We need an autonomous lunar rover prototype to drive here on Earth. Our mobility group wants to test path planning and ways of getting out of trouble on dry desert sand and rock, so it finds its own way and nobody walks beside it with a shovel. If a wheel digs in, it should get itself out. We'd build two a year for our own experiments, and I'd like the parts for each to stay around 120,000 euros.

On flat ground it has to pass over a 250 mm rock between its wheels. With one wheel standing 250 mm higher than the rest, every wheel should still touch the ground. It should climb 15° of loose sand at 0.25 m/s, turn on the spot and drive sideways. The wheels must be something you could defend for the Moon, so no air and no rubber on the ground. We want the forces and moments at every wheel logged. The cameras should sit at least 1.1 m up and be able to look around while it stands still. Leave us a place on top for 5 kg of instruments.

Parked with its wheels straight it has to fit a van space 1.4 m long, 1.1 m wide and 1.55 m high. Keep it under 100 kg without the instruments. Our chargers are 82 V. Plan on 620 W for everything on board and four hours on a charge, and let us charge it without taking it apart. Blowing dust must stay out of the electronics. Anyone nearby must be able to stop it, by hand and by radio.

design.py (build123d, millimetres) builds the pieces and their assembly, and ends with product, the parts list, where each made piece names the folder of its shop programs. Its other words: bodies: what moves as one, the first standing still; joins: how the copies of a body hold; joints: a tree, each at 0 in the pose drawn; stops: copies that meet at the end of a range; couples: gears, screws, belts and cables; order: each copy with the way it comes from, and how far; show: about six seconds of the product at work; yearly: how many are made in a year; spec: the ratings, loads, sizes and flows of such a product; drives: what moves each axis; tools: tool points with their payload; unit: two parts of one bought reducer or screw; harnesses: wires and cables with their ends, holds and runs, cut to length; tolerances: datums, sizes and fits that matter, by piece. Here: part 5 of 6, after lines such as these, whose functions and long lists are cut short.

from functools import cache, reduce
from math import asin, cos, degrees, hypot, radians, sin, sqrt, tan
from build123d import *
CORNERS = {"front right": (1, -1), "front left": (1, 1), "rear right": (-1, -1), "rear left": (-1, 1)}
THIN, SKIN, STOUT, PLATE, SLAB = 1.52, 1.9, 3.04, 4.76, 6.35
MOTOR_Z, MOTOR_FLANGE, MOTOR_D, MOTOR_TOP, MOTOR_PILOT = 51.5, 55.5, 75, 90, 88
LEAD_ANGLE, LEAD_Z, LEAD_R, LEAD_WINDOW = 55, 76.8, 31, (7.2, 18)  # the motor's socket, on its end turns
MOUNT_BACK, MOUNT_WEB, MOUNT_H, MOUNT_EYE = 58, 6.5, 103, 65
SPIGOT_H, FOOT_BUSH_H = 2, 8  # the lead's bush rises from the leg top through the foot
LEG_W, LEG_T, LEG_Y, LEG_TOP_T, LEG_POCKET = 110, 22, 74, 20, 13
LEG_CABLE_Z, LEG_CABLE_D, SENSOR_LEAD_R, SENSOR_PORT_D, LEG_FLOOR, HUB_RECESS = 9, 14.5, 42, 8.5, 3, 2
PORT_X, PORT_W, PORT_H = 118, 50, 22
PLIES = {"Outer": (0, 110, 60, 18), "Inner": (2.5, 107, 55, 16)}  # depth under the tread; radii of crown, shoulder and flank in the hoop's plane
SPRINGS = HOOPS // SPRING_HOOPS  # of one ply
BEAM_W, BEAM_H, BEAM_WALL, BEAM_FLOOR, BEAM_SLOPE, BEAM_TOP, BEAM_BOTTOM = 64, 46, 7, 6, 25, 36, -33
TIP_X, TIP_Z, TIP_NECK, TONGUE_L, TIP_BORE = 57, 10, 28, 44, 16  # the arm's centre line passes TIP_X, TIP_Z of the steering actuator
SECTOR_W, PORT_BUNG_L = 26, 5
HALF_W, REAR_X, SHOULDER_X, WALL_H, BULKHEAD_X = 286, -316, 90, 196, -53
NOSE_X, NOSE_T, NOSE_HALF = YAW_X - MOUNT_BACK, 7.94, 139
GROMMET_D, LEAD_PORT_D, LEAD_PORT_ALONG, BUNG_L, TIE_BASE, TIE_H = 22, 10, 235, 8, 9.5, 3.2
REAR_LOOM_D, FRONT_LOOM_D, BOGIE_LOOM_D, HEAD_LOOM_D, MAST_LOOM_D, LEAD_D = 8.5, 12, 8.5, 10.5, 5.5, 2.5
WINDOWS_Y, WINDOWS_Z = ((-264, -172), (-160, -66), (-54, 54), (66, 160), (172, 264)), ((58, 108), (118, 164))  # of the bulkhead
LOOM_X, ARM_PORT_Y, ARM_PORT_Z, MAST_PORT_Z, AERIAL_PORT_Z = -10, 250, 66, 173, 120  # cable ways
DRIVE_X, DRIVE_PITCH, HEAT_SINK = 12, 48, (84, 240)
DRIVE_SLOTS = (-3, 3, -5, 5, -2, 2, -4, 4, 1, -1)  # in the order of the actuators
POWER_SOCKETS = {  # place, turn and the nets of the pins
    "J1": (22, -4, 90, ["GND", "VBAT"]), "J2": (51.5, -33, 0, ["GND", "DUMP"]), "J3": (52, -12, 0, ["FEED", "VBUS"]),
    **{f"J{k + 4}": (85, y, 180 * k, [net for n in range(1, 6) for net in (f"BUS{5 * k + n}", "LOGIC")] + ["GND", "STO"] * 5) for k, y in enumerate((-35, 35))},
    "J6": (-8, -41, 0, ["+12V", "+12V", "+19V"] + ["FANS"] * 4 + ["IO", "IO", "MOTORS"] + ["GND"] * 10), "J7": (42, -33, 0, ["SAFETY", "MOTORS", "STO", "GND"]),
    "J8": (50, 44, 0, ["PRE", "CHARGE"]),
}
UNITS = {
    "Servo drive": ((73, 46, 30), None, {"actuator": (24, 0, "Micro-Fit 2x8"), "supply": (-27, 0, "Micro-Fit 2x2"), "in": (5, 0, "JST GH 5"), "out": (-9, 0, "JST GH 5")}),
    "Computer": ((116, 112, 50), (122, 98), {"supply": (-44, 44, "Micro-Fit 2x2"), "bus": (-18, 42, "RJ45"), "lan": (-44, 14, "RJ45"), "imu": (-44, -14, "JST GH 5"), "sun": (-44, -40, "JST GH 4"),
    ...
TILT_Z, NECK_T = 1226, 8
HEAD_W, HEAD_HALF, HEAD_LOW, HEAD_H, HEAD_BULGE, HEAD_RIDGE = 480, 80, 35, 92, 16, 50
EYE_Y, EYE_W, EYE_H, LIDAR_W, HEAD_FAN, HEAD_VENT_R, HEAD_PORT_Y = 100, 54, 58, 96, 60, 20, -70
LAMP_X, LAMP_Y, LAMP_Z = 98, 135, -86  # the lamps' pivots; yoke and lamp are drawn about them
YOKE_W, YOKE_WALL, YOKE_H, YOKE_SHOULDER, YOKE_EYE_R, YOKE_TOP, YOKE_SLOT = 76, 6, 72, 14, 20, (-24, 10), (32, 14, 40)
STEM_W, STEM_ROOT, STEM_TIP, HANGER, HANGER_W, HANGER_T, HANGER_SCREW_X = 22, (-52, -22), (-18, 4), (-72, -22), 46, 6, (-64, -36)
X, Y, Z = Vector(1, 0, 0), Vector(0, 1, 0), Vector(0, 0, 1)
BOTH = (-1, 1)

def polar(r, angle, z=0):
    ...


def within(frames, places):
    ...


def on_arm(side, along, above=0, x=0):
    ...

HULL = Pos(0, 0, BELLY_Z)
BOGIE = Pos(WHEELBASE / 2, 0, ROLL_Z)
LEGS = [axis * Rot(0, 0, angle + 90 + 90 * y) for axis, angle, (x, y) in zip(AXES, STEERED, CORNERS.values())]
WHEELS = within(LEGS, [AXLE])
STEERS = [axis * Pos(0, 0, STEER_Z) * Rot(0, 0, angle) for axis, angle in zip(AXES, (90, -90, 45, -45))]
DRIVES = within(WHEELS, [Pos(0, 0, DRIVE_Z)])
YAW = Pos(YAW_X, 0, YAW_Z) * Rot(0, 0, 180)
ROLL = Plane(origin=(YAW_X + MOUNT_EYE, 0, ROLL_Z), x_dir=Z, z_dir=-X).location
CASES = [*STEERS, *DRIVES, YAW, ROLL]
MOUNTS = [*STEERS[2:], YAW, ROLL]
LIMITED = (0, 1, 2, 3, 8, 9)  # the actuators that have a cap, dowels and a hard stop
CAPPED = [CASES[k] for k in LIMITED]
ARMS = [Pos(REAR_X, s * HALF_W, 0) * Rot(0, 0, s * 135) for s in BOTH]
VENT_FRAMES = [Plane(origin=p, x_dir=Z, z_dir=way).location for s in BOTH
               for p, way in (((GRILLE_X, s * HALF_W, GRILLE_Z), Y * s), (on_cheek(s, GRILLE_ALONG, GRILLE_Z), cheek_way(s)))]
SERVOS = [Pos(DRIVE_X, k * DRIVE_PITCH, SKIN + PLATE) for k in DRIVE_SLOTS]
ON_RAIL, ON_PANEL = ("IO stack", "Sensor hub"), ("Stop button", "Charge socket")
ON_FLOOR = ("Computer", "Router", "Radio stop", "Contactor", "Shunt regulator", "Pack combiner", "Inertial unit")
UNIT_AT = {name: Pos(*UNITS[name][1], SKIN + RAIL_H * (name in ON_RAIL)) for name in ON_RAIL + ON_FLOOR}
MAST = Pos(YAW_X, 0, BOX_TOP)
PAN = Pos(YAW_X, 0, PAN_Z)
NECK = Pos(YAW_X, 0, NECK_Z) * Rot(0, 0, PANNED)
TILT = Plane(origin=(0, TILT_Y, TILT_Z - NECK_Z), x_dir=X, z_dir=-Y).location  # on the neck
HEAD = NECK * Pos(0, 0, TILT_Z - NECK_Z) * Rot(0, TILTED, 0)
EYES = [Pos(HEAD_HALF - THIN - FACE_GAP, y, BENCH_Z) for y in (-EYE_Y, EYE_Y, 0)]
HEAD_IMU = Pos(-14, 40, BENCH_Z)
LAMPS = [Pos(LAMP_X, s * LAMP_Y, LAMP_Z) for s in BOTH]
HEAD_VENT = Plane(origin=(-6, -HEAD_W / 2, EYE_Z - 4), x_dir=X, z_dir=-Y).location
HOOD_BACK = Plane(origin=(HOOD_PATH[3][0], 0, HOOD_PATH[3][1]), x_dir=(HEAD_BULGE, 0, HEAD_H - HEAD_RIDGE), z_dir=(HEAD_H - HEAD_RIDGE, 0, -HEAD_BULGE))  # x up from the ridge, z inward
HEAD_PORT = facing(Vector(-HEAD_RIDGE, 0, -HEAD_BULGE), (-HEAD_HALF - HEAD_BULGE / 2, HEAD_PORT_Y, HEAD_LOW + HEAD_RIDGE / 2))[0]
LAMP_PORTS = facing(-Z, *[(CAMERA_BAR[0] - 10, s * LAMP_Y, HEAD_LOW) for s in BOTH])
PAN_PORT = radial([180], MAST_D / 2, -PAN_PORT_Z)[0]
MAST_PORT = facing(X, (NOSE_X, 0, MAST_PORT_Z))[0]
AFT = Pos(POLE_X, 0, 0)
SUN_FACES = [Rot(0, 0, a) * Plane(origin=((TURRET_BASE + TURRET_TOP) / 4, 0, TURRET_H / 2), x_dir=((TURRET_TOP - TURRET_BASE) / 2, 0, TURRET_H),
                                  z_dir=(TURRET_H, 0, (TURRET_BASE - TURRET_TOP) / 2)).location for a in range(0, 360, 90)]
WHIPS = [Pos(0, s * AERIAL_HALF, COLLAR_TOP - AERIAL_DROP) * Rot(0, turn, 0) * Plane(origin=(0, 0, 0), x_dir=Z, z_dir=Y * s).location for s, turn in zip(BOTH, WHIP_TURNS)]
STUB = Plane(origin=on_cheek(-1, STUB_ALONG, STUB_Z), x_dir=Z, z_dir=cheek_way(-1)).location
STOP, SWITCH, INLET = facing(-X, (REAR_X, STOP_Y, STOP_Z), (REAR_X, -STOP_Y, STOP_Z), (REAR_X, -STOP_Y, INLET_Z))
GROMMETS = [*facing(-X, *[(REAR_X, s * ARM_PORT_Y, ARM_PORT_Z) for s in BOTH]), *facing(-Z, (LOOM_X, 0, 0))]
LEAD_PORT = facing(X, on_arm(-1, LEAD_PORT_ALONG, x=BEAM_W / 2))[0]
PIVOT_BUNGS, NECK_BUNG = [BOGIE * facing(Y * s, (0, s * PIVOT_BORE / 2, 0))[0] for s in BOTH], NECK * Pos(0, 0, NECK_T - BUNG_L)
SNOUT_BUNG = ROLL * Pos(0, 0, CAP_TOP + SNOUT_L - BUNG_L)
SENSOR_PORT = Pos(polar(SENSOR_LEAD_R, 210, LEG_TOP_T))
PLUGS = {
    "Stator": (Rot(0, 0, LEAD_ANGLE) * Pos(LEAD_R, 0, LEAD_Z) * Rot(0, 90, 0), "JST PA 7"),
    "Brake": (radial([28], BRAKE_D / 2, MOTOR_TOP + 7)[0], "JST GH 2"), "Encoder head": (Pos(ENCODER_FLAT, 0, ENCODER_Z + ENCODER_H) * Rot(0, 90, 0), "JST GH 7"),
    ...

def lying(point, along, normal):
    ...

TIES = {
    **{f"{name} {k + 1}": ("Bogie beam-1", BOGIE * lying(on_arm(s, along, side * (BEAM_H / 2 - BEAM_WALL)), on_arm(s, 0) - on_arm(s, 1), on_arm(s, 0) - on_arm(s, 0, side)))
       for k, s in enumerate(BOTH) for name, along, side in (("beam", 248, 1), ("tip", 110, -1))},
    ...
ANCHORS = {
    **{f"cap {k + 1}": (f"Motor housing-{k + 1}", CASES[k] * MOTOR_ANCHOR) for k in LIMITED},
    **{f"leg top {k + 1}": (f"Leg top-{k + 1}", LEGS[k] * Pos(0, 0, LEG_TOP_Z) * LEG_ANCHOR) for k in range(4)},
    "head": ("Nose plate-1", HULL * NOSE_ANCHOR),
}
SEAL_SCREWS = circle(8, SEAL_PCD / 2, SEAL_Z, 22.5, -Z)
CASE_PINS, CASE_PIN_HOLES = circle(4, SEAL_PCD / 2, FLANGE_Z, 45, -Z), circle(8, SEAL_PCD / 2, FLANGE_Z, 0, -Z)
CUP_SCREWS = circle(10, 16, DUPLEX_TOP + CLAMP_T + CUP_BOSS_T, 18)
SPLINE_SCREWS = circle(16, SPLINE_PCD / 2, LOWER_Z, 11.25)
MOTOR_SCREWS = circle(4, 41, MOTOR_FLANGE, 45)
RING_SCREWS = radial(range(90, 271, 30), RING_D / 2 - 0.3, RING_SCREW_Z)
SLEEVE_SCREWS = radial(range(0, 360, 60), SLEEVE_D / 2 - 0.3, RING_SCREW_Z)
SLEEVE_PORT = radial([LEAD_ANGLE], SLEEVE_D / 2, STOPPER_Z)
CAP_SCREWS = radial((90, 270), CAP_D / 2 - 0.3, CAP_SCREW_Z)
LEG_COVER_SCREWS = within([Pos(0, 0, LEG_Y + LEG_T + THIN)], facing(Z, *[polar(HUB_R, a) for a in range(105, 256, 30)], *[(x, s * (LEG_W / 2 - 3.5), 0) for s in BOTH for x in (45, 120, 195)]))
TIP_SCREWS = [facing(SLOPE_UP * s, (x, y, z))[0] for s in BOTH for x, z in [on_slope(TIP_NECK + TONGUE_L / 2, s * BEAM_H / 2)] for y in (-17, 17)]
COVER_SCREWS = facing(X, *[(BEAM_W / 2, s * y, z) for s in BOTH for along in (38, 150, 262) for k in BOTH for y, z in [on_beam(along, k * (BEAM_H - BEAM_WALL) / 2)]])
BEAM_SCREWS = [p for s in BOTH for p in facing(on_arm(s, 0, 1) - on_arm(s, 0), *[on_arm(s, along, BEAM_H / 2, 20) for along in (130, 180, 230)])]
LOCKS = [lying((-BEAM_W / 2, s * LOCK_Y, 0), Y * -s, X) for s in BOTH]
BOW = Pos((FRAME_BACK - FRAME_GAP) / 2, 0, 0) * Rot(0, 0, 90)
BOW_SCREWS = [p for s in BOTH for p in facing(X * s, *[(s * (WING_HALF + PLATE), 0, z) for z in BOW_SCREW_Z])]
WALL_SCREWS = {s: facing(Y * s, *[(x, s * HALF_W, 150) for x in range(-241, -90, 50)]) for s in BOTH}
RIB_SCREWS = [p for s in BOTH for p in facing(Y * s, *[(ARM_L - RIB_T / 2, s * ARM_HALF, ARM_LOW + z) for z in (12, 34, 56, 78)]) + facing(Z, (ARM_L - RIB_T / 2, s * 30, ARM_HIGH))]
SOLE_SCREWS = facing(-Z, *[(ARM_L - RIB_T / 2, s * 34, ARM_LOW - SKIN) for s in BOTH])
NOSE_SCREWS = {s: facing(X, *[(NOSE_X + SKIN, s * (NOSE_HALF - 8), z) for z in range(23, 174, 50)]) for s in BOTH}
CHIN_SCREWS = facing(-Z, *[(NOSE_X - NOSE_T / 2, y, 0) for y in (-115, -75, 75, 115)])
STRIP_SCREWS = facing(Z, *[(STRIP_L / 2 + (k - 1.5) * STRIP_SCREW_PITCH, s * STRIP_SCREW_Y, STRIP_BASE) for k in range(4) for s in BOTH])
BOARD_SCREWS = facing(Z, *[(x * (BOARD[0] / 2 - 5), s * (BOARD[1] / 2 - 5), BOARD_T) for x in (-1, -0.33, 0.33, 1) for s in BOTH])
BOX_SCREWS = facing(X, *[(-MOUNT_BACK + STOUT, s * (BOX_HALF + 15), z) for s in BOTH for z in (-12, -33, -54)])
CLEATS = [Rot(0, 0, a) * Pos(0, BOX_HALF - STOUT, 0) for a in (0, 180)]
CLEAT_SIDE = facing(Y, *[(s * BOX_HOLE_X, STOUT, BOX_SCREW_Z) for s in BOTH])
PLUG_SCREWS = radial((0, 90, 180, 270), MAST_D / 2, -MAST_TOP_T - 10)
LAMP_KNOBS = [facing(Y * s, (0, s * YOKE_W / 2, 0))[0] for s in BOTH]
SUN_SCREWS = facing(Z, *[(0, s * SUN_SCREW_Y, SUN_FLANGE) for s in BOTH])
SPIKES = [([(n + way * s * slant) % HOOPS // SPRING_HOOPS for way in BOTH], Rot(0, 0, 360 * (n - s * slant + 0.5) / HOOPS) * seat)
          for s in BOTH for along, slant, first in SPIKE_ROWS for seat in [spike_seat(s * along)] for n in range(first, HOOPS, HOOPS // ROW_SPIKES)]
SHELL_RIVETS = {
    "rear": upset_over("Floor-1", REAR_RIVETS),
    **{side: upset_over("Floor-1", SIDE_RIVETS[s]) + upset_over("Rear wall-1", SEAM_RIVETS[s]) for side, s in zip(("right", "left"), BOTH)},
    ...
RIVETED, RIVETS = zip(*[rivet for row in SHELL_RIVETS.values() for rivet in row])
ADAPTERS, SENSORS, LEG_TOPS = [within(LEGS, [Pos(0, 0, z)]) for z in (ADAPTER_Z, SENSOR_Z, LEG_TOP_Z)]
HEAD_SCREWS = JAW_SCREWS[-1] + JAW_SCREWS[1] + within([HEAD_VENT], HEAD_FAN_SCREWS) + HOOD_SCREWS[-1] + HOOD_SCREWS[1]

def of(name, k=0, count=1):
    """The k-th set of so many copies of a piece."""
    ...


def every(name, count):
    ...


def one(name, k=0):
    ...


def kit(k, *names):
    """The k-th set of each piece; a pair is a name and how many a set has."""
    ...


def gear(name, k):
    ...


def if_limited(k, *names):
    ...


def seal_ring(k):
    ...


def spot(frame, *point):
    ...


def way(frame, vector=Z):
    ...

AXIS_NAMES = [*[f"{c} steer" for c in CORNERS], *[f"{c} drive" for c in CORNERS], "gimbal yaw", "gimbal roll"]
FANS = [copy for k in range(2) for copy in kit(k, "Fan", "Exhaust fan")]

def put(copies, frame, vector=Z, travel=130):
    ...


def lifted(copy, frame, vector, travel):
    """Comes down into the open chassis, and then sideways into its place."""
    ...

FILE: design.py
def each(copies, places, travel=25):
    """Screws or rivets that point different ways: one step for each way."""
    steps = {}
    for copy, place in zip(copies, places):
        steps.setdefault(tuple(way(place)), put([], place, Z, travel))["put"].append(copy)
    return list(steps.values())


def mounts_on(*hosts):
    return {one("Tie mount", k): place for k, (host, place) in enumerate(TIES.values()) if host in hosts}


def stick(*hosts, travel=10):
    return each(mounts_on(*hosts), mounts_on(*hosts).values(), travel)


def anchors_on(*hosts):
    return {copy: place for k, (host, place) in enumerate(ANCHORS.values()) if host in hosts for copy in kit(k, "Tie anchor", "Anchor screw")}


def anchor(host):
    return [put(copy, place, Z, 30) for copy, place in anchors_on(host).items()]


def group(name, first, *steps):
    return {"group": name, "steps": [{"put": [first]}, *steps]}


def rivets(row):
    start = sum(len(places) for places in list(SHELL_RIVETS.values())[:list(SHELL_RIVETS).index(row)])
    return each(every("Rivet", len(RIVETS))[start:], [place for sheet, place in SHELL_RIVETS[row]], 10)


def actuator_steps(k):
    """It comes apart again in the reverse order: only stator, rotor and cable tube are bonded, and they stay on their own pieces."""
    f, name = CASES[k], AXIS_NAMES[k]
    lower, upper = [[one("Motor bearing inner", n), one("Motor bearing outer", n)] for n in (2 * k, 2 * k + 1)]
    rings = [step for n, ring in enumerate(kit(k, "Input encoder ring", "Output encoder ring"), 2 * k) for step in (put(ring, f), put(one("Set screw", n), f, X, 30))]
    return [group(f"{name} shaft", one("Motor shaft", k), put(of("Rotor", k), f), put(upper, f), put(lower, f, -Z), put(of("Key", k, 2), f, X, 10),
                  put(of("Bearing plate", k), f, -Z), put(gear("Wave generator", k), f, -Z), put(of("Circlip", k), f, -Z)),
            group(f"{name} motor", one("Motor housing", k), put(of("Stator", k), f, -Z), *anchor(one("Motor housing", k))),
            group(f"{name} seal", seal_ring(k), put(of("Lip seal", k), f)),
            group(f"{name} flange", one("Output flange", k), *[put(if_limited(k, ("Output dowel", 2)), f, -Z)] * (k in LIMITED), put(kit(k, "Bearing shim", ("Flexspline dowel", 2)), f)),
            group(name, one("Gear housing", k), put(kit(k, "Output bearing inner", "Output bearing outer"), f, -Z), put(f"@{name} flange", f, -Z), put(f"@{name} seal", f, -Z),
                  put(of("Seal screw", k, len(SEAL_SCREWS)), f, -Z), put(of("Clamp disc", k), f), put(gear("Flexspline", k), f), put(of("Flexspline screw", k, len(CUP_SCREWS)), f), put(of("Cable tube", k), f),
                  put(gear("Circular spline", k), f), put(f"@{name} shaft", f), put(of("Spline screw", k, len(SPLINE_SCREWS)), f), put(f"@{name} motor", f), put(of("Motor screw", k, len(MOTOR_SCREWS)), f),
                  put(kit(k, "Brake", "Brake disc"), f), *rings, put(of("Encoder head", k), f), put(kit(k, "Tube bearing inner", "Tube bearing outer"), f), put(of("End plate", k), f),
                  put(of("Brake screw", k, 3), f), *[put(if_limited(k, ("Case pin", len(CASE_PINS))), f, -Z)] * (k in LIMITED))]


def ring_steps(k, n):
    """Actuator k goes into the n-th ring from its output side."""
    return [put(f"@{AXIS_NAMES[k]}", CASES[k], -Z), *each(of("Ring screw", n, 7), within([CASES[k]], RING_SCREWS))]


def mount_steps(n):
    """The dowels are pressed into the arm's rib or the nose plate first."""
    return [put(of("Mount dowel", n, 2), MOUNTS[n], -X, 20), put(of("Actuator mount", n), MOUNTS[n], -X, 40), put(of("Mount screw", n, 6), MOUNTS[n], -X, 30)]


def corner_steps(k):
    leg, wheel, name = LEGS[k], WHEELS[k], list(CORNERS)[k]
    return [*ring_steps(k, k), group(f"{name} adapter", one("Sensor adapter", k), put(one("Sensor dowel", 2 * k + 1), leg, -Z)),
            put(f"@{name} adapter", leg, -Z), put(of("Adapter screw", k, 6), leg, -Z), put(of("Force sensor", k), leg, -Z), put(of("Sensor screw", k, 6), leg, -Z),
            group(f"{name} foot", one("Sensor foot", k), put(one("Sensor dowel", 2 * k), leg)),
            group(f"{name} leg top", one("Leg top", k), put(f"@{name} foot", leg), put(of("Leg dowel", k, 2), wheel), *anchor(one("Leg top", k))),
            put(f"@{name} leg top", leg, -Z), put(of("Leg top screw", k, 6), leg, -Z),
            put(of("Leg", k), wheel, Z, 20), put(of("Leg screw", k, 4), wheel, Z, 40), *stick(one("Leg", k), travel=30),
            group(f"{name} hub", one("Hub sleeve", k), put(f"@{name} drive", wheel, -Z), *each(of("Sleeve screw", k, 6), within([DRIVES[k]], SLEEVE_SCREWS))),
            put(f"@{name} hub", wheel, -Z), put(of("Hub screw", k, 6), wheel, Z, 40)]


def wheel_steps(k):
    f, name = WHEELS[k], f"{list(CORNERS)[k]} wheel"
    return [put(of("Lead bush", k), LEGS[k], -Z, 20), put(of("Pocket cover", k), LEGS[k], -Z, 20), put(of("Pocket screw", k, 4), LEGS[k], -Z, 20),
            put(of("Leg cover", k), f, Z, 20), put(of("Leg cover screw", k, len(LEG_COVER_SCREWS)), f, Z, 20), put(of("Port plug", k), f, Z, 20), put(of("Sleeve stopper", k), f * SLEEVE_PORT[0], Z, 20),
            group(name, one("Bead ring", 2 * k), put(of("Wheel spacer", k, 6), f), put(one("Bead ring", 2 * k + 1), f),
                  *[{"put": of(f"{ply} tyre spring", k, SPRINGS), "in_place": "opened"} for ply in reversed(PLIES)],  # sprung open over the two bead rings
                  put(of("Outer disc", k), f, -Z), put(of("Rim screw", 2 * k, 6), f, -Z), put(of("Inner disc", k), f), put(of("Rim screw", 2 * k + 1, 6), f),
                  *each(of("Spike", k, len(SPIKES)), [f * place for springs, place in SPIKES], 10)),
            put(f"@{name}", f, -Z), put(of("Wheel screw", k, 6), f, -Z), put(of("Hub cap", k), f, -Z), put(of("Hub cap screw", k, 3), f, -Z)]

CHASSIS_STEPS = [
    {"put": ["Floor-1"]}, *stick("Floor-1"), put(every("Standoff", len(BOARD_SCREWS)), HULL, -Z), put("DIN rail-1", HULL), put(every("Rail rivet", 2), HULL, -Z), put("Belly guard-1", HULL, -Z), *rivets("guard"),
    put(every("Floor beam", 2), HULL), *rivets("joists"), put("Rear wall-1", HULL, -X), *rivets("rear"), put("Bulkhead-1", HULL, Z, 200), put("Right wall-1", HULL, -Y), *rivets("right"),
    put("Left wall-1", HULL, Y), *rivets("left"), *rivets("web"), *each(every("Wall screw", 8), WALL_SCREWS[-1] + WALL_SCREWS[1]), group("nose", "Nose plate-1", *anchor("Nose plate-1")),
    put("@nose", HULL, Z, 210), *each(every("Nose screw", 12), NOSE_SCREWS[-1] + NOSE_SCREWS[1] + CHIN_SCREWS), *each(kit(0, ("Grommet", 2), "Nose grommet"), [*GROMMETS[:2], MAST_PORT]),
    *[group(f"arm {k + 1}", one("Rear arm", k), put(of("Arm side", k), f, -Y), put(of("Arm floor", k), f, -Z)) for k, f in enumerate(ARMS)],
    *[put(f"@arm {k + 1}", f, X) for k, f in enumerate(ARMS)], *rivets("arms"), *rivets("heels"),
    *[step for k, f in enumerate(ARMS) for step in (put(of("Arm rib", k), f, X), *each(of("Rib screw", k, 12), within([f], RIB_SCREWS + SOLE_SCREWS)))],
    *[put(copies, f, vector, 30) for k, f in enumerate(VENT_FRAMES) for copies, vector in ((FANS[k], -Z), (of("Filter", k), Z), (of("Grille", k), Z), (of("Fan screw", k, 4), Z))],
    put(kit(0, *ON_PANEL), STOP, Z, 45), put(every("Button nut", 2), STOP, -Z, 40), put("Stop antenna-1", STUB, Z, 30), lifted("Antenna nut-3", STUB, -Z, 40),
    *[lifted(copy, place, Z, 30) for copy, place in mounts_on("Bulkhead-1", "Rear wall-1", "Nose plate-1").items()]]
REAR_MAST_STEPS = [
    put("Rear mast-1", AFT, -X), put(every("Mast bolt", 2), AFT, -X), put(every("Backing plate", 2), AFT, X, 20), put(of("Mast nut", 0, 2), AFT, X, 20), put("Mast grommet-1", AFT, X, 20),
    put("Mast collar-1", AFT), put("Crossbar-1", AFT, -X),
    put(every("Crossbar bolt", 2), AFT, X), put(of("Mast nut", 1, 2), AFT, -X), put(every("Crossbar grommet", 2), AFT, X, 20),
    put(every("Ground plane", 2), AFT), put(every("GNSS antenna", 2), AFT), put(every("Antenna screw", 4), AFT, -Z, 40),
    put("Antenna bar-1", AFT), *[step for k in range(2) for step in (put(of("Rod antenna", k), WHIPS[k], Z, 20), put(of("Antenna nut", k), WHIPS[k], -Z, 15))]]
ELECTRONICS_STEPS = [
    put(every("Heat sink plate", 2), HULL, Z, 200), put(every("Servo drive", 10), HULL, Z, 200), put(every("Servo screw", 20), HULL, -Z, 20), put(kit(0, *ON_FLOOR), HULL, Z, 200),
    put(every("Unit screw", 2 * len(ON_FLOOR)), HULL, -Z, 20), put(kit(0, *ON_RAIL), HULL, Z, 200), put(every("Thermal pad", 3), HULL, Z, 200), put("Power board-1", HULL, Z, 200),
    put(every("Board screw", len(BOARD_SCREWS)), HULL, Z, 20), put("Board cover-1", HULL, Z, 200), put(every("Battery tray", 2), HULL, Z, 200), put(every("Tray screw", 8), HULL, -Z, 20),
    lifted("Main switch-1", SWITCH, -Z, 40), put("Button nut-3", SWITCH, Z, 25), put("Switch knob-1", SWITCH, Z, 25),
    put(every("Battery pack", 2), HULL, Z, 200), {"put": every("Battery strap", 2), "in_place": "threaded"}]
GIMBAL_STEPS = [
    *mount_steps(2), *ring_steps(8, 4), put("Roll mount-1", ROLL, -X, 40), put(of("Mount screw", 3, 6), ROLL, -X, 30),
    *ring_steps(9, 5), put("Roll cap-1", ROLL, Z, 100), *each(of("Cap screw", 5, 2), within([ROLL], CAP_SCREWS)),
    group("frame", "Frame plate-1", put(kit(0, ("Lock bush", 2), ("Stop pin", 2), ("Post dowel", 2)), BOGIE, X), put("Stop pad-1", BOGIE, Z, 20)),
    put("@frame", BOGIE, X), put(every("Frame screw", 6), BOGIE, X),
    group("bogie", "Bogie beam-1", *stick("Bogie beam-1"), *each(every("Wall screw", 14)[8:], BEAM_SCREWS), put("Pivot shaft-1", BOGIE, X),
          put(kit(0, "Rear pivot bearing inner", "Rear pivot bearing outer"), BOGIE, -X), put(kit(0, "Front pivot bearing inner", "Front pivot bearing outer"), BOGIE, X),
          put("Magnet holder-1", BOGIE, X), put("Pivot magnet-1", BOGIE, X),
          *[put(kit(k, "Lock solenoid", "Lock pin"), BOGIE, X) for k in range(2)], put(every("Arm tip", 2), BOGIE, X), *each(every("Tip screw", 8), within(STEERS[:2], TIP_SCREWS))),
    put("@bogie", BOGIE, X)]  # a trestle carries the bogie until the post is on
HEAD_STEPS = [
    group("mast box", "Mast box-1", put("Box panel-1", MAST, -X), put(every("Cleat", 2), MAST), *each(of("Cleat screw", 0, 4), within(CLEATS, CLEAT_SIDE))),
    put("@mast box", MAST), put(every("Box screw", len(BOX_SCREWS)), MAST, X, 20),
    group("mast top", "Mast top-1", put(kit(0, "Head gearmotor", "Head gearmotor output"), PAN), put(every("Pan screw", 4), PAN, -Z)),
    group("mast", "Mast plate-1", put("Mast socket-1", MAST), put(every("Socket screw", 4), MAST, -Z), put("Mast tube-1", MAST), put("@mast top", MAST), *each(every("Mast screw", 4), PLUG_SCREWS)),
    put("@mast", MAST), put(of("Cleat screw", 1, 4), MAST), put("Neck-1", NECK), put(of("Neck screw", 0, 4), NECK), put(kit(1, "Head gearmotor", "Head gearmotor output"), NECK, -Y),
    put(of("Neck screw", 1, 4), NECK, Y), put("Tilt bracket-1", HEAD, -Y), put(of("Tilt screw", 0, 4), HEAD, -Y),
    group("head", "Head floor-1", put("Camera bar-1", HEAD), put(["Camera-1", "Camera-2", "Lidar-1", "Inertial unit-2"], HEAD), put(every("Optic screw", 8), HEAD, -Z), put(every("Head end", 2), HEAD),
          put(of("Head screw", 0, 4), HEAD, -Z), put("Head fan-1", HEAD, -Y), put(of("Head screw", 1, 4), HEAD, -Y), put(every("Lamp yoke", 2), HEAD, -Z), put(every("Lamp screw", 8), HEAD, -Z),
          put(every("Lamp", 2), HEAD, X), *each(every("Lamp knob", 4), within([HEAD], within(LAMPS, LAMP_KNOBS))), put(every("Head filter", 2), HEAD), put("Head seal-1", HEAD, -HOOD_BACK.z_dir)),
    put("@head", HEAD), put(of("Tilt screw", 1, 4), HEAD, -Z, 20)]
CLOSING_STEPS = [
    put("Loom grommet-1", HULL, -Z, 25), put("Snout cable bush-1", ROLL, Z, 20),
    *[{"put": of("Pivot cable bush", k), "path": [[0, s * 2 * PORT_BUNG_L, 0], [BEAM_W, 0, 0]]} for k, s in enumerate(BOTH)],
    put("Bogie cover-1", BOGIE, X), put(every("Cover screw", len(COVER_SCREWS)), BOGIE, X), put("Cover grommet-1", BOGIE, X),
    put("Frame post-1", BOGIE, X), put(every("Bar screw", 4), BOGIE, X), put("Pivot encoder-1", BOGIE, X), put(every("Encoder screw", 2), BOGIE, X),
    put("Frame bow-1", BOGIE), *each(every("Bow screw", len(BOW_SCREWS)), within([BOW], BOW_SCREWS)),
    put(every("Front cap", 2) + every("Cap", 3), HULL, Z, 100), *each(every("Cap screw", 10), within(CAPPED, CAP_SCREWS))]
LID_STEPS = [
    put("Neck cable bush-1", NECK, Z, 20), put("Head grommet-1", HEAD * HEAD_PORT, Z, 20), put(every("Cover grommet", 3)[1:], HEAD, -Z, 30), put("Pan grommet-1", PAN, -X, 20),
    group("hood", "Head hood-1", put("Face gasket-1", HEAD, -Z)), put("@hood", HEAD, (1, 0, 5)), *each(every("Head screw", 14)[8:], within([HEAD], HEAD_SCREWS[8:])),
    group("turret", "Sun turret-1", *each(every("Sun sensor", 4), SUN_FACES), *each(every("Sun sensor screw", 8), within(SUN_FACES, SUN_SCREWS)),
          put("Zenith sensor-1", AFT), put("Zenith nut-1", AFT, -Z)),
    put("@turret", AFT), put(every("Turret screw", 4), AFT),
    group("deck", "Deck-1", put(every("Clinch nut", 8), HULL, -Z), put("Deck beam-1", HULL, -Z), *rivets("spine"), put(every("Strip filter", 2), HULL), *[put(of("Deck strip", k), HULL) for k in range(2)],
          put(every("Strip screw", 2 * len(STRIP_SCREWS)), HULL), put(every("Lid gasket", 2), HULL), *stick("Deck beam-1", travel=30)),
    put("@deck", HULL, Z, 60), *rivets("deck"), put(of("Nose screw", 3, 4), HULL, Z, 20),
    *[step for k, side in enumerate(("Right", "Left")) for step in (group(f"lid {k + 1}", one("Lid", k), put(f"{side} lid pan-1", HULL, -Z)), put(f"@lid {k + 1}", HULL, Z, 60))],
    put(every("Wing screw", 8), HULL, Z, 20), put("Skid plate-1", HULL, -Z), *rivets("skid")]
ORDER = [*[step for k in range(10) for step in actuator_steps(k)], *CHASSIS_STEPS, *REAR_MAST_STEPS, *ELECTRONICS_STEPS, *GIMBAL_STEPS, *mount_steps(0), *mount_steps(1),
         *[step for k in range(4) for step in corner_steps(k)], *CLOSING_STEPS, *HEAD_STEPS, *[step for k in range(4) for step in wheel_steps(k)], *LID_STEPS]


# ======== Wiring
# 82 V: two packs, each with its own 20 A fuse, meet in the combiner's ideal diodes, so that neither can charge the other and an unplugged lead is dead.
# The main switch lies between the combiner and the power board: with it off the whole board is dead, and 82 V stands only on shrouded contacts.
# On the board an 8 A fuse feeds the three converters. A 20 A ceramic fuse and the contactor feed ten 5 A fuses, one for each servo drive
# (wheels and steering 1 A at rated load and 2.5 A on a step, gimbal 1.7 and 3 A).
# The shunt regulator burns what the motors give back, from 88 V. The charge socket reaches both packs through the combiner's 8 A fuse and a diode each.
# The packs' minus is bonded to the chassis at one screw of the board.
# 24 V, 12.5 A, of which 8.5 are drawn, in four fused branches: drive logic and brakes (LOGIC, 4 A); I/O stack with lamps and head fan, and sensor hub with force sensors (IO, 5 A);
# fans (FANS, 1 A); the safety relay and what it switches (SAFETY, 4 A).
# 19 V, 5 A: computer (cameras, inertial units, sun sensors).  12 V, 2 A: router, and through the I/O stack the lidar. Each converter limits its own current.
# The stop button's two contacts and the radio link work the safety relay in the radio stop. It closes four force-guided contacts in turn: the precharge, through a PTC resistor,
# for 2 s at most; the contactor's coil, once the drives report a charged bus (READY); and, when the contactor's mirror contact has opened, the ten torque-off inputs (STO) and the
# supply of head motors and lock solenoids (MOTORS). A time-out or a stuck contact locks it out, which it reports (STATUS). A stop opens all four, and all ten brakes close.
# Each servo drive reaches its motor, brake, thermometer and encoders by the front, gimbal or a rear loom; the I/O stack reads the pivot encoder and the locks' switches,
# and drives the pan motor by the pan lead and the tilt motor by the head loom. The field bus runs from the computer through the ten drives to the I/O stack and the sensor hub.
# Plug pairs in each arm of the bogie and behind each leg's port part the looms. Their housings pass the actuators' bores, so that a hub, a leg or the bogie comes off with no contact drawn.
# Every screen has its own pin, or the metal shell of an M5, M8 or RJ45 plug; it goes on through the plug pairs, and reaches the chassis by the case of its drive or unit.
ENCODER_NETS = (("5V", "red"), ("0V", "black"), ("MA+", "yellow"), ("MA-", "green"), ("SLO+", "white"), ("SLO-", "brown"))
PAIRS = (("TX+", "yellow"), ("TX-", "orange"), ("RX+", "white"), ("RX-", "blue"))
PAIR_PINS = {"RJ45": (1, 2, 3, 6, "shell"), "M8 4": (1, 4, 2, 3)}  # of 100BASE-TX and of EtherCAT P
SERIAL = (("5V", "red"), ("0V", "black"), ("A", "white"), ("B", "blue"))
POLES = (("+", "red"), ("-", "black"))
SCREEN = ("screen", "clear")
PHASE_NETS, PT_NETS = (("U", "red"), ("V", "white"), ("W", "black"), SCREEN), (("+", "violet"), ("-", "blue"), SCREEN)
COLOURS = {"GND": "black", "+19V": "brown", "+12V": "yellow", "STO": "violet", "MOTORS": "blue", **dict.fromkeys(("LOGIC", "IO", "FANS", "SAFETY"), "orange")}  # 82 V is red
# Miniature cables with FEP jackets: kind and diameter
THREE_PAIRS, TWO_PAIRS = ("3x2x0.05 screened robot cable", 2.2), ("2x2x0.08 screened robot cable", 2.2)
PHASES, ONE_PAIR = ("3x0.25 screened robot cable", 2.9), ("2x0.08 screened robot cable", 1.7)
TWIN, FINE_TWIN, QUAD = ("2x0.14 robot cable", 1.9), ("2x0.08 robot cable", 1.4), ("4x0.14 robot cable", 2.2)
BUS_CABLE = ("2x2x0.08 screened Ethernet cable", 3)
INLINE, PAIR_PITCH = {"power": "Micro-Fit 2x3", "signal": "DF11 2x5", "data": "M5 4"}, 10.5
MARKED = "marker sleeve and branch length"
BAR_Z = (WINDOWS_Z[0][1] + WINDOWS_Z[1][0]) / 2
CUT = {  # free length of each run, by where it ends
    "Drive supply 1": {"drive 1": 80, "fork 2": 50, "drive 2": 80, "bar -102": 18, "fork 3": 34, "drive 3": 80, "fork 4": 50, "drive 4": 80, "bar -198": 19, "drive 5": 105,
                       "fork 1": 110},
    "Drive supply 2": {"drive 1": 80, "fork 2": 50, "drive 2": 80, "bar 102": 18, "fork 3": 34, "drive 3": 80, "fork 4": 50, "drive 4": 80, "bar 198": 19, "drive 5": 105,
                       "fork 1": 110},
    "Auxiliary supply": {"units": 115, "top -80": 80, "top 80": 105, "top 190": 115, "fork 2": 37, "fan 3": 100, "fan 4": 245, "top -190": 115, "fork 1": 37, "fan 1": 185,
                         "fan 2": 170, "Router": 180, "Computer": 195, "Sensor hub": 200, "root": 240, "IO stack": 100},
    "Mast loom": {"lan": 100, "imu": 100, "sun": 100, "tail 90": 105, "tail -90": 105, "port": 36, "cross": 215, "top": 90, "gnss 2": 23, "gnss 1": 23, "rod 1": 100,
                  "rod 2": 100, "turret": 45, "sun 1": 36, "sun 2": 36, "sun 3": 36, "sun 4": 36, "router": 110, "router lan": 145, "aerial 0": 75, "aerial 2": 105,
                  "aerial 1": 85, "aerial 3": 120, "deck": 228, "tail": 148, "outlet 1": 310, "outlet 2": 310, "crossbar 2": 85, "crossbar 1": 85, "inertial": 245,
                  "zenith": 290},
    "Front loom": {"A1": 195, "A2": 195, "A5": 145, "A6": 145, "hub 1": 190, "hub 2": 210, "floor": 63, "pivot encoder": 160, "sensor 2": 100, "sensor 1": 100, "bush 1": 32,
                   "bush 2": 32, "io": 150, "snout": 282, "pivot": 214, "lock 2": 46, "beam 2": 103, "lock 1": 46, "beam 1": 103, "cover": 43, "A2 arm power": 81,
                   "A2 arm signal": 80, "FT2 data": 60, "A6 arm signal": 80, "A6 arm power": 81, "A1 arm power": 81, "A1 arm signal": 80, "FT1 data": 60, "A5 arm signal": 80,
                   "A5 arm power": 81},
    "Rear right loom": {"A3": 75, "A7": 75, "lane -1": 205, "wall": 155, "sensor 3": 100, "hub": 180, "cap 3": 195, "A3 brake": 40, "A3 encoders": 43, "leg top 3": 360,
                        "A7 leg power": 40, "A7 leg signal": 44, "A3 jackets": 85, "sensor port 3": 130, "leg 3": 95, "A3 motor": 20},
    "Rear left loom": {"A4": 75, "A8": 75, "lane 1": 205, "wall": 155, "sensor 4": 100, "hub": 450, "cap 4": 195, "A4 brake": 40, "A4 encoders": 43, "leg top 4": 360,
                       "A8 leg power": 40, "A8 leg signal": 44, "A4 jackets": 85, "sensor port 4": 130, "leg 4": 95, "A4 motor": 20},
    "Head loom": {"io": 70, "split": 66, "head": 56, "right fork": 18, "corner": 50, "middle fork": 44, "camera 1": 75, "left fork": 75, "lidar data": 59, "lidar supply": 65,
                  "camera 2": 90, "imu": 55, "fan": 140, "left": 75, "right": 66, "lidar": 100, "attitude": 100, "neck": 630, "neck fork": 14, "tilt": 135, "port": 445,
                  "lamp port 2": 125, "stem 2": 140, "lamp 2": 90, "lamp port 1": 35, "stem 1": 140, "lamp 1": 90},
    "Pack leads": {"pack 1": 110, "packs 30": 125, "packs 124": 100, "fork": 85, "pack 2": 105, "in 1": 54, "in 2": 67},
    "Stop loop": {"J3": 81, "J7": 110, "bar 112": 115, "bar -112": 135, "right": 75, "button": 225, "left": 78, "poles": 72, "coil": 130, "shunt": 95, "J2": 100, "J8": 135,
                  "relay": 140, "radio": 80, "precharge": 95},
    "Gimbal loom": {"A9": 75, "drives": 115, "A10": 140, "cap 9": 75, "A9 brake": 40, "A9 encoders": 42, "cap 10": 285, "A10 brake": 40, "A10 encoders": 42, "yaw": 170,
                    "A9 jackets": 85, "A10 jackets": 85, "A10 motor": 20, "A9 motor": 20},
    "Pan lead": {"pan": 135, "port": 530, "motor": 85}, "Stop aerial": {"antenna": 165}, "Charge lead": {"charge": 100},
    "Switch lead": {"out": 56, "main": 75, "switch 130": 125, "switch 40": 95, "J1": 200},
    "Bus link 1": {"in": 180}, "Bus link 2": {"in": 75}, "Bus link 3": {"in": 75}, "Bus link 4": {"in": 75}, "Bus link 5": {"in": 75}, "Bus link 6": {"in": 130},
    "Bus link 7": {"in": 75}, "Bus link 8": {"in": 75}, "Bus link 9": {"in": 75}, "Bus link 10": {"in": 75}, "Bus link 11": {"in": 270}, "Bus link 12": {"in": 65},
    "Status lead": {"io": 155},
    "Front right loom": {"cap 1": 180, "A1 brake": 40, "A1 encoders": 43, "leg top 1": 360, "A5 leg power": 40, "A5 leg signal": 44, "sensor 1": 100, "A1 arm power": 65,
                         "A1 arm signal": 65, "FT1 data": 43, "A5 arm signal": 65, "A5 arm power": 65, "A1 jackets": 85, "sensor port 1": 130, "leg 1": 95, "A1 motor": 20},
    "Front left loom": {"cap 2": 180, "A2 brake": 40, "A2 encoders": 43, "leg top 2": 360, "A6 leg power": 40, "A6 leg signal": 44, "sensor 2": 100, "A2 arm power": 65,
                        "A2 arm signal": 62, "FT2 data": 43, "A6 arm signal": 65, "A6 arm power": 65, "A2 jackets": 85, "sensor port 2": 130, "leg 2": 95, "A2 motor": 20},
    "Front right hub lead": {"A5 brake": 50, "A5 encoders": 46, "A5 leg power": 40, "A5 leg signal": 44, "A5 jackets": 80, "A5 motor": 20},
    "Front left hub lead": {"A6 brake": 50, "A6 encoders": 46, "A6 leg power": 40, "A6 leg signal": 44, "A6 jackets": 80, "A6 motor": 20},
    "Rear right hub lead": {"A7 brake": 50, "A7 encoders": 46, "A7 leg power": 40, "A7 leg signal": 44, "A7 jackets": 80, "A7 motor": 20},
    "Rear left hub lead": {"A8 brake": 50, "A8 encoders": 46, "A8 leg power": 40, "A8 leg signal": 44, "A8 jackets": 80, "A8 motor": 20},
}


class Harness(dict):
    def __init__(self, name, after="Battery strap-2"):
        super().__init__(name=name, after=after, ends={}, holds={}, runs=[], wires=[], cables=[])
        self.pins = {}

    def end(self, name, on, by, frame, point, out, row=Y, **more):
        self["ends"][name] = {"on": on, "by": by, "at": spot(frame, *point), "out": way(frame, out), "row": way(frame, row), **more}
        return name

    def housing(self, name, on, kind, place, **more):
        """Crimp housings and coaxial plugs go on after threading; USB and network cables come ready-made."""
        return self.end(name, on, kind, place, (0, 0, 0), Z, fitted_in_place=kind not in ("USB-C", "RJ45"), keyed=MARKED, **more)

    def plug(self, name, unit, port, k=0):
        x, y, kind = UNITS[unit][2][port]
        frame = HULL * SERVOS[k] if unit == "Servo drive" else HEAD * HEAD_IMU if k else HULL * UNIT_AT[unit]
        return self.housing(name, one(unit, k), kind, frame * Pos(x, y, UNITS[unit][0][2]))

    def socket(self, name, piece, k, frame, like=None, **more):
        place, kind = PLUGS[like or piece]
        return self.housing(name, one(piece, k), kind, frame * place, **more)

    def inline(self, name, on, place, other):
        """One half of a plug pair; its wires leave along the place's x."""
        return self.end(name, on, INLINE[name.split()[-1]], place, (0, 0, 0), X, Z, mates=f"{other}.{name}", keyed=MARKED)

    def board(self, ref):
        self["ends"][ref] = {"board": "Power board-1", "ref": ref, "keyed": MARKED}
        return ref

    def hold(self, name, frame, point, along, **how):
        self["holds"][name] = {"at": spot(frame, *point), "along": way(frame, along), **how}
        return name

    def tied(self, name, d, **more):
        """A bundle of that diameter on a tie mount or anchor."""
        piece, places = ("Tie mount", TIES) if name in TIES else ("Tie anchor", ANCHORS)
        return self.hold(name, places[name][1], (0, 0, TIE_H + d / 2), X, tie=one(piece, list(places).index(name)), **more)

    def laced(self, y, side, d):
        """A bundle tied along the front or the back of the bulkhead's bar."""
        return self.hold(f"bar {y}", HULL, (BULKHEAD_X - SKIN / 2 + side * (SKIN + d) / 2, y, BAR_Z), Y, tie="Bulkhead-1")

    def run(self, start, stop, *points, cover=None):
        via = [start, CUT.get(self["name"], {}).get(stop, 0), *points, stop]
        self["runs"].append({"via": via, "cover": cover} if cover else via)
        return stop

    def pin(self, end):
        """The next free pin of an end."""
        self.pins[end] = count = self.pins.get(end, 0) + 1
        standard = PAIR_PINS.get(self["ends"][end].get("by"))
        return str(standard[count - 1] if standard else count)

    def wire(self, a, b, size, amps, prefix, *nets):
        self["wires"] += [[f"{prefix} {net}", f"{a}.{self.pin(a)}", f"{b}.{self.pin(b)}", f"{size} {colour}", amps] for net, colour in nets]

    def cores(self, a, b, cable, amps, prefix, *nets):
        self["cables"].append({"kind": cable[0], "d": cable[1], "from": a, "to": b, "cores": [[f"{prefix} {net}", self.pin(a), self.pin(b), colour, amps] for net, colour in nets]})

    def pairs(self, a, b, prefix, *nets):
        self.cores(a, b, THREE_PAIRS if len(nets) > 4 else TWO_PAIRS, 0.1, prefix, *nets, SCREEN)

    def feed(self, ref, pins, end, size, amps):
        """Wires from pins of the power board to the next free pins of an end."""
        for pin in pins:
            net = POWER_SOCKETS[ref][3][pin - 1]
            self["wires"].append([net, f"{ref}.{pin}", f"{end}.{self.pin(end)}", f"{size} {COLOURS.get(net, 'red')}", amps])

    def cable(self, kind, d, a, b, amps=0.1):
        self["cables"].append({"kind": kind, "d": d, "from": a, "to": b, "amps": amps})


def via(frame, *points):
    return [spot(frame, *p) for p in points]


def ends_of(k, place):
    """Where the phases, the brake's pair, the thermometer's pair and the encoders' cable of actuator k end: at its drive, at its own sockets, or at the plug pairs of an arm or a leg."""
    ends = {"drive": [""] * 4, "actuator": ("jackets", "brake", "jackets", "encoders")}.get(place, [f"{place} power"] * 2 + [f"{place} signal"] * 2)
    return [f"A{k + 1} {end}".strip() for end in ends]


def phase_amps(k):
    return 1.2 if k < 8 else 2.1


def actuator_cables(h, k, start, stop):
    name, (phases, brake, thermometer, encoders) = f"A{k + 1}", zip(ends_of(k, start), ends_of(k, stop))
    h.cores(*phases, PHASES, phase_amps(k), name, *PHASE_NETS)
    h.cores(*brake, FINE_TWIN, 0.2, f"{name} brake", ("+", "orange"), ("-", "grey"))
    h.cores(*thermometer, ONE_PAIR, 0.01, f"{name} PT", *PT_NETS)
    h.pairs(*encoders, f"{name} encoders", *ENCODER_NETS)


def actuator_tails(h, k, start):
    """From the tie beside actuator k to its motor, brake and encoders. The motor's cables are stripped short of the tight bend at its plug."""
    f, name = CASES[k], f"A{k + 1}"
    if k in LIMITED:
        ways = [[polar(45, 2, 96), polar(41, 28, 113)], [polar(46, 14, 95)], [(41, 2, 102)]]
    else:
        ways = [[polar(42, 14, 110), polar(39, 46, 108)], [polar(42, 20, 104)], []]
    jackets = h.end(f"{name} jackets", one("Motor housing", k), "strip", f, polar(42.5, LEAD_ANGLE, MOTOR_TOP + 2), -Z, along=way(f, -Z))
    for end, points in zip((jackets, h.socket(f"{name} brake", "Brake", k, f), h.socket(f"{name} encoders", "Encoder head", k, f)), ways):
        h.run(start, end, *via(f, *points))
    motor = h.run(jackets, h.socket(f"{name} motor", "Stator", k, f))
    h.wire(jackets, motor, "0.25 mm2 PTFE", phase_amps(k), name, *PHASE_NETS)
    h.wire(jackets, motor, "0.08 mm2 PTFE", 0.01, f"{name} PT", *PT_NETS)
    h.pins[jackets] = 0
    return start


def down_the_bore(k):
    """From the tie on the motor in one wide bow over the end plate."""
    return via(CASES[k], (45, -8, 110), (38, -9, 130), (20, -5, 137), (2, -1, 130), (-4, 0, 110), (0, 0, 0))


def plug_pairs(h, start, on, frame, ends, other):
    """A row of plug pairs across the frame's y, seen from the side that its x points to."""
    for n, end in enumerate(ends):
        h.run(start, h.inline(end, on, frame * Pos(0, PAIR_PITCH * (n - (len(ends) - 1) / 2), 0), other))


def leg_pairs(h, k, start, other, turn):
    plug_pairs(h, start, one("Leg", k), WHEELS[k] * Pos(PORT_X, 0, LEG_Y + LEG_T / 2) * Rot(0, turn, 0), ends_of(4 + k, "leg")[::2], other)


def beam_pairs(h, k, start, other, turn):
    s = BOTH[k]
    frame = BOGIE * lying(on_arm(s, 175, -9, 2), on_arm(s, 1) - on_arm(s, 0), on_arm(s, 0, 1) - on_arm(s, 0)) * Rot(0, turn, 0)
    plug_pairs(h, start, "Bogie beam-1", frame, [*ends_of(k, "arm")[::2], f"FT{k + 1} data", *ends_of(4 + k, "arm")[::-2]], other)


def corner_name(k, part):
    return f"{list(CORNERS)[k].capitalize()} {part}"


def corner_runs(h, k, start, points, source, hub):
    """From the arm into the steering cap, over the top and down the bore, past the force sensor and down the leg to its plug pairs."""
    top, n = LEG_TOPS[k], k + 1
    upper = actuator_tails(h, k, h.run(start, h.tied(f"cap {n}", 7.7), *points, cover="braid"))
    lower = h.run(upper, h.tied(f"leg top {n}", 5.8), *down_the_bore(k), spot(top, 0, -5, 34))
    port = h.hold(f"sensor port {n}", top * SENSOR_PORT, (0, 0, (FOOT_BUSH_H - PORT_BUNG_L) / 2), Z, by=one("Lead bush", k))
    h.run(lower, port, *via(top, (-20, 51, 6), (-40, 20, 5), polar(39, 190, 4)), cover="yellow tape")
    sensor = h.socket(f"sensor {n}", "Force sensor", k, SENSORS[k], exit=way(top, polar(1, 230)))
    h.cores(hub, h.run(port, sensor, *via(top, polar(41, 228, 44), polar(40, 265, 48)), cover="yellow tape"), TWO_PAIRS, 0.1, f"FT{n}", *PAIRS)
    shin = h.run(lower, h.tied(f"leg {n}", 5.1), *via(top, (0, LEG_Y - 4, LEG_CABLE_Z), (0, LEG_Y + 12, -10)))
    leg_pairs(h, k, shin, corner_name(k, "hub lead"), 0)
    actuator_cables(h, k, source, "actuator")
    actuator_cables(h, 4 + k, source, "leg")


def hub_lead(k):
    h = Harness(corner_name(k, "hub lead"), "Hub screw-24")
    ankle = actuator_tails(h, 4 + k, h.tied(f"ankle {k + 1}", 5.1))
    leg_pairs(h, k, ankle, corner_name(k, "loom"), 180)
    actuator_cables(h, 4 + k, "leg", "actuator")
    return h


def front_loom():
    """Yaw bends it between the floor and the roll cap's snout. From there its cables lie loose, and the roll twists them along the axis as far as the pivot."""
    h = Harness("Front loom", "Hub screw-24")
    root, io = h.hold("root", HULL, (LOOM_X, 0, 62), Z), h.plug("io", "IO stack", "front")
    for k in (0, 1, 4, 5):
        h.run(root, h.plug(f"A{k + 1}", "Servo drive", "actuator", k), *via(HULL, (8, DRIVE_SLOTS[k] * DRIVE_PITCH / 2, 76 + 7 * abs(DRIVE_SLOTS[k]))), cover="braid")
    h.run(root, io, *via(HULL, (40, 0, 112)), cover="braid")
    floor = h.run(root, h.hold("floor", HULL, (LOOM_X, 0, 1), Z, by="Loom grommet-1"), cover="braid")
    snout = h.run(floor, h.hold("snout", SNOUT_BUNG, (0, 0, BUNG_L / 2), Z, by="Snout cable bush-1"), *via(HULL, (-8, -8, -42), (65, -35, -60), (160, -6, -64)), cover="braid")
    middle = h.run(snout, h.hold("pivot", BOGIE, (-22, 0, 0), X))
    for k, s in enumerate(BOTH):
        bush = h.run(middle, h.hold(f"bush {k + 1}", PIVOT_BUNGS[k], (0, 0, PORT_BUNG_L / 2), Z, by=one("Pivot cable bush", k)))
        coil = h.socket(f"lock {k + 1}", "Lock solenoid", k, BOGIE * LOCKS[k])
        h.cores(io, h.run(bush, coil), QUAD, 0.5, coil, *POLES, ("switch", "white"), ("home", "blue"))
        inner = h.run(bush, h.tied(f"beam {k + 1}", 8), spot(BOGIE, 0, s * 66, 21), cover="braid")
        if s < 0:
            angle = h.socket("pivot encoder", "Pivot encoder", 0, BOGIE)
            port = h.run(inner, h.hold("cover", BOGIE * LEAD_PORT, (0, 0, -THIN / 2), Z, by="Cover grommet-1"))
            h.pairs(io, h.run(port, angle, *via(BOGIE, (62, -122, 4), (66, -76, -22))), "pivot", *ENCODER_NETS)
        beam_pairs(h, k, inner, corner_name(k, "loom"), 0)
        for a in (k, 4 + k):
            actuator_cables(h, a, "drive", "arm")
        hub = h.run(root, h.plug(f"hub {k + 1}", "Sensor hub", list(CORNERS)[k]), *via(HULL, (40 + 14 * k, -50, 118 + 6 * k)), cover="braid")
        h.cores(hub, f"FT{k + 1} data", TWO_PAIRS, 0.1, f"FT{k + 1}", *PAIRS)
    return h


def arm_loom(k):
    h, s = Harness(corner_name(k, "loom"), "Hub screw-24"), BOTH[k]
    outer = h.tied(f"tip {k + 1}", 7.7)
    beam_pairs(h, k, outer, "Front loom", 180)
    points = via(BOGIE, on_arm(s, 72), on_arm(s, 20)) + via(STEERS[k], (TIP_X + 2, 0, 9), (TIP_X - 2, 0, 28), (49, 0, 56))
    corner_runs(h, k, outer, points, "arm", f"FT{k + 1} data")
    return h

def rear_loom(k):
    s, name = BOTH[k - 2], list(CORNERS)[k]
    h = Harness(corner_name(k, "loom"), "Hub screw-24")
    root = h.hold("root", HULL, (-8, s * 216, 90), X)
    for a in (k, 4 + k):
        h.run(root, h.plug(f"A{a + 1}", "Servo drive", "actuator", a), cover="braid")
    hub = h.run(root, h.plug("hub", "Sensor hub", name), *via(HULL, (44, s * 190, 120), (62, s * 50 - 100, 134 + 6 * s)), cover="braid")
    lane = h.run(root, h.tied(f"lane {s}", REAR_LOOM_D), *via(HULL, (BULKHEAD_X, s * 228, 80)), cover="braid")
    wall = h.run(lane, h.hold("wall", HULL, (REAR_X + 1, s * ARM_PORT_Y, ARM_PORT_Z), X, by=one("Grommet", k - 2)), cover="braid")
    corner_runs(h, k, wall, via(HULL, (REAR_X - 34, s * (ARM_PORT_Y + 20), 78)) + via(STEERS[k], (100, 0, 50), (62, 0, 57)), "drive", hub)
    return h


def gimbal_loom():
    """To the yaw actuator, and down its bore to the roll actuator."""
    h = Harness("Gimbal loom", of("Ring screw", 5, 7)[-1])
    drives = h.hold("drives", HULL, (76, 44, 100), X)
    h.run(drives, h.plug("A9", "Servo drive", "actuator", 8), cover="braid")
    h.run(drives, h.plug("A10", "Servo drive", "actuator", 9), spot(HULL, 42, 0, 96), cover="braid")
    nose = h.run(drives, h.tied("yaw", 7.7), spot(HULL, 184, 70, 96), cover="braid")
    upper = actuator_tails(h, 8, h.run(nose, h.tied("cap 9", 7.2), spot(YAW, MOUNT_BACK + 4, -4, MOUNT_EYE - 5)))
    actuator_tails(h, 9, h.run(upper, h.tied("cap 10", 5.1), *down_the_bore(8), spot(ROLL, 60, 0, 60)))
    for k in (8, 9):
        actuator_cables(h, k, "drive", "actuator")
    return h


def gearmotor_wires(h, io, motor):
    h.cores(io, motor, TWIN, 0.7, motor, *POLES)
    h.pairs(io, motor, motor, *SERIAL)


def pan_lead():
    h = Harness("Pan lead", "Tilt screw-8")
    io = h.plug("io", "IO stack", "pan")
    nose = h.run(io, h.tied("pan", 4.7), *via(HULL, (165, -18, 108), (198, -24, 94)), cover="sleeve")
    way_up = via(HULL, (NOSE_X - 4, -9, MAST_PORT_Z)) + via(MAST, (-8, -9, 10)) + via(PAN, (-6, -11, -90))
    port = h.run(nose, h.hold("port", PAN * PAN_PORT, (0, 0, -1.5), Z, by="Pan grommet-1"), *way_up, cover="sleeve")
    gearmotor_wires(h, io, h.run(port, h.socket("motor", "Head gearmotor", 0, PAN), cover="sleeve"))
    return h


def head_loom():
    """Its cables lie loose in the mast, where they twist as the head pans; it hangs in a loop behind the neck for the tilt."""
    h = Harness("Head loom", "Tilt screw-8")
    root, io = h.hold("root", HULL, (186, 18, 84), X), h.plug("io", "IO stack", "head")
    split = h.run(root, h.hold("split", HULL, (156, 56, 122), Vector(0, 1, 1)), cover="braid")
    for port in ("left", "right", "lidar", "attitude"):
        h.run(split, h.plug(port, "Computer", port))
    h.run(root, io)
    nose = h.run(root, h.tied("head", HEAD_LOOM_D), cover="braid")
    neck = h.run(nose, h.hold("neck", NECK_BUNG, (0, 0, BUNG_L / 2), Z, by="Neck cable bush-1"), spot(HULL, NOSE_X, 2, MAST_PORT_Z - 3), *via(MAST, (-24, 2, -13), (0, 0, 24)))
    fork = h.run(neck, h.hold("neck fork", NECK, (0, 0, NECK_T + 10), Z), cover="braid")
    gearmotor_wires(h, io, h.run(fork, h.socket("tilt", "Head gearmotor", 1, NECK * TILT), *via(NECK, (-16, 16, 62), (-48, 14, 102)), cover="sleeve"))
    port = h.run(fork, h.hold("port", HEAD * HEAD_PORT, (0, 0, -THIN / 2), Z, by="Head grommet-1"), *via(NECK, (-34, -6, 50), (-110, -36, 44), (-172, -62, 110), (-138, -70, 200)), cover="braid")
    right = h.run(port, h.hold("right fork", HEAD, (-70, HEAD_PORT_Y, 65), X))
    corner = h.run(right, h.hold("corner", HEAD, (-52, -112, 56), -Y))
    middle = h.run(right, h.hold("middle fork", HEAD, (-50, -34, 68), Y))
    left = h.run(middle, h.hold("left fork", HEAD, (-50, 34, 72), Y))
    for k, (side, start) in enumerate((("right", right), ("left", left))):
        h.cable("USB robot cable", 3.6, side, h.run(start, h.socket(f"camera {k + 1}", "Camera", k, HEAD * EYES[k])), 0.6)
    stem_root, stem_tip = Vector(STEM_ROOT[0], 0, HEAD_LOW - LAMP_Z - HANGER_T), Vector(STEM_TIP[0], 0, YOKE_H)
    for k, start in enumerate((corner, left)):
        lamp = h.socket(f"lamp {k + 1}", "Lamp", k, HEAD * LAMPS[k])
        outlet = h.run(start, h.hold(f"lamp port {k + 1}", HEAD * LAMP_PORTS[k], (0, 0, -THIN / 2), Z, by=one("Cover grommet", k + 1)))
        stem = h.hold(f"stem {k + 1}", HEAD * LAMPS[k], (stem_root + stem_tip * 2) / 3 - X * 2, stem_tip - stem_root, tie=one("Lamp yoke", k))
        h.run(h.run(outlet, stem, spot(HEAD * LAMPS[k], HANGER[0] - 20, 0, stem_root.Z - 8)), lamp)
        h.cores(io, lamp, TWIN, 0.7, lamp, *POLES)
    h.cable("Cat6 robot cable", 3.8, "lidar", h.run(middle, h.socket("lidar data", "Lidar", 0, HEAD * EYES[2])))
    h.cores(io, h.run(middle, h.socket("lidar supply", "Lidar", 0, HEAD * EYES[2], "Lidar supply")), TWIN, 0.8, "lidar", *POLES)
    h.pairs("attitude", h.run(left, h.plug("imu", "Inertial unit", "data", 1)), "attitude", *SERIAL)
    fan = h.end("fan", "Head fan-1", "solder", HEAD * HEAD_VENT, (-HEAD_VENT_R, 0, 0), -Z, X, pitch=2)
    h.cores(io, h.run(corner, fan), FINE_TWIN, 0.1, "head fan", *POLES)
    return h
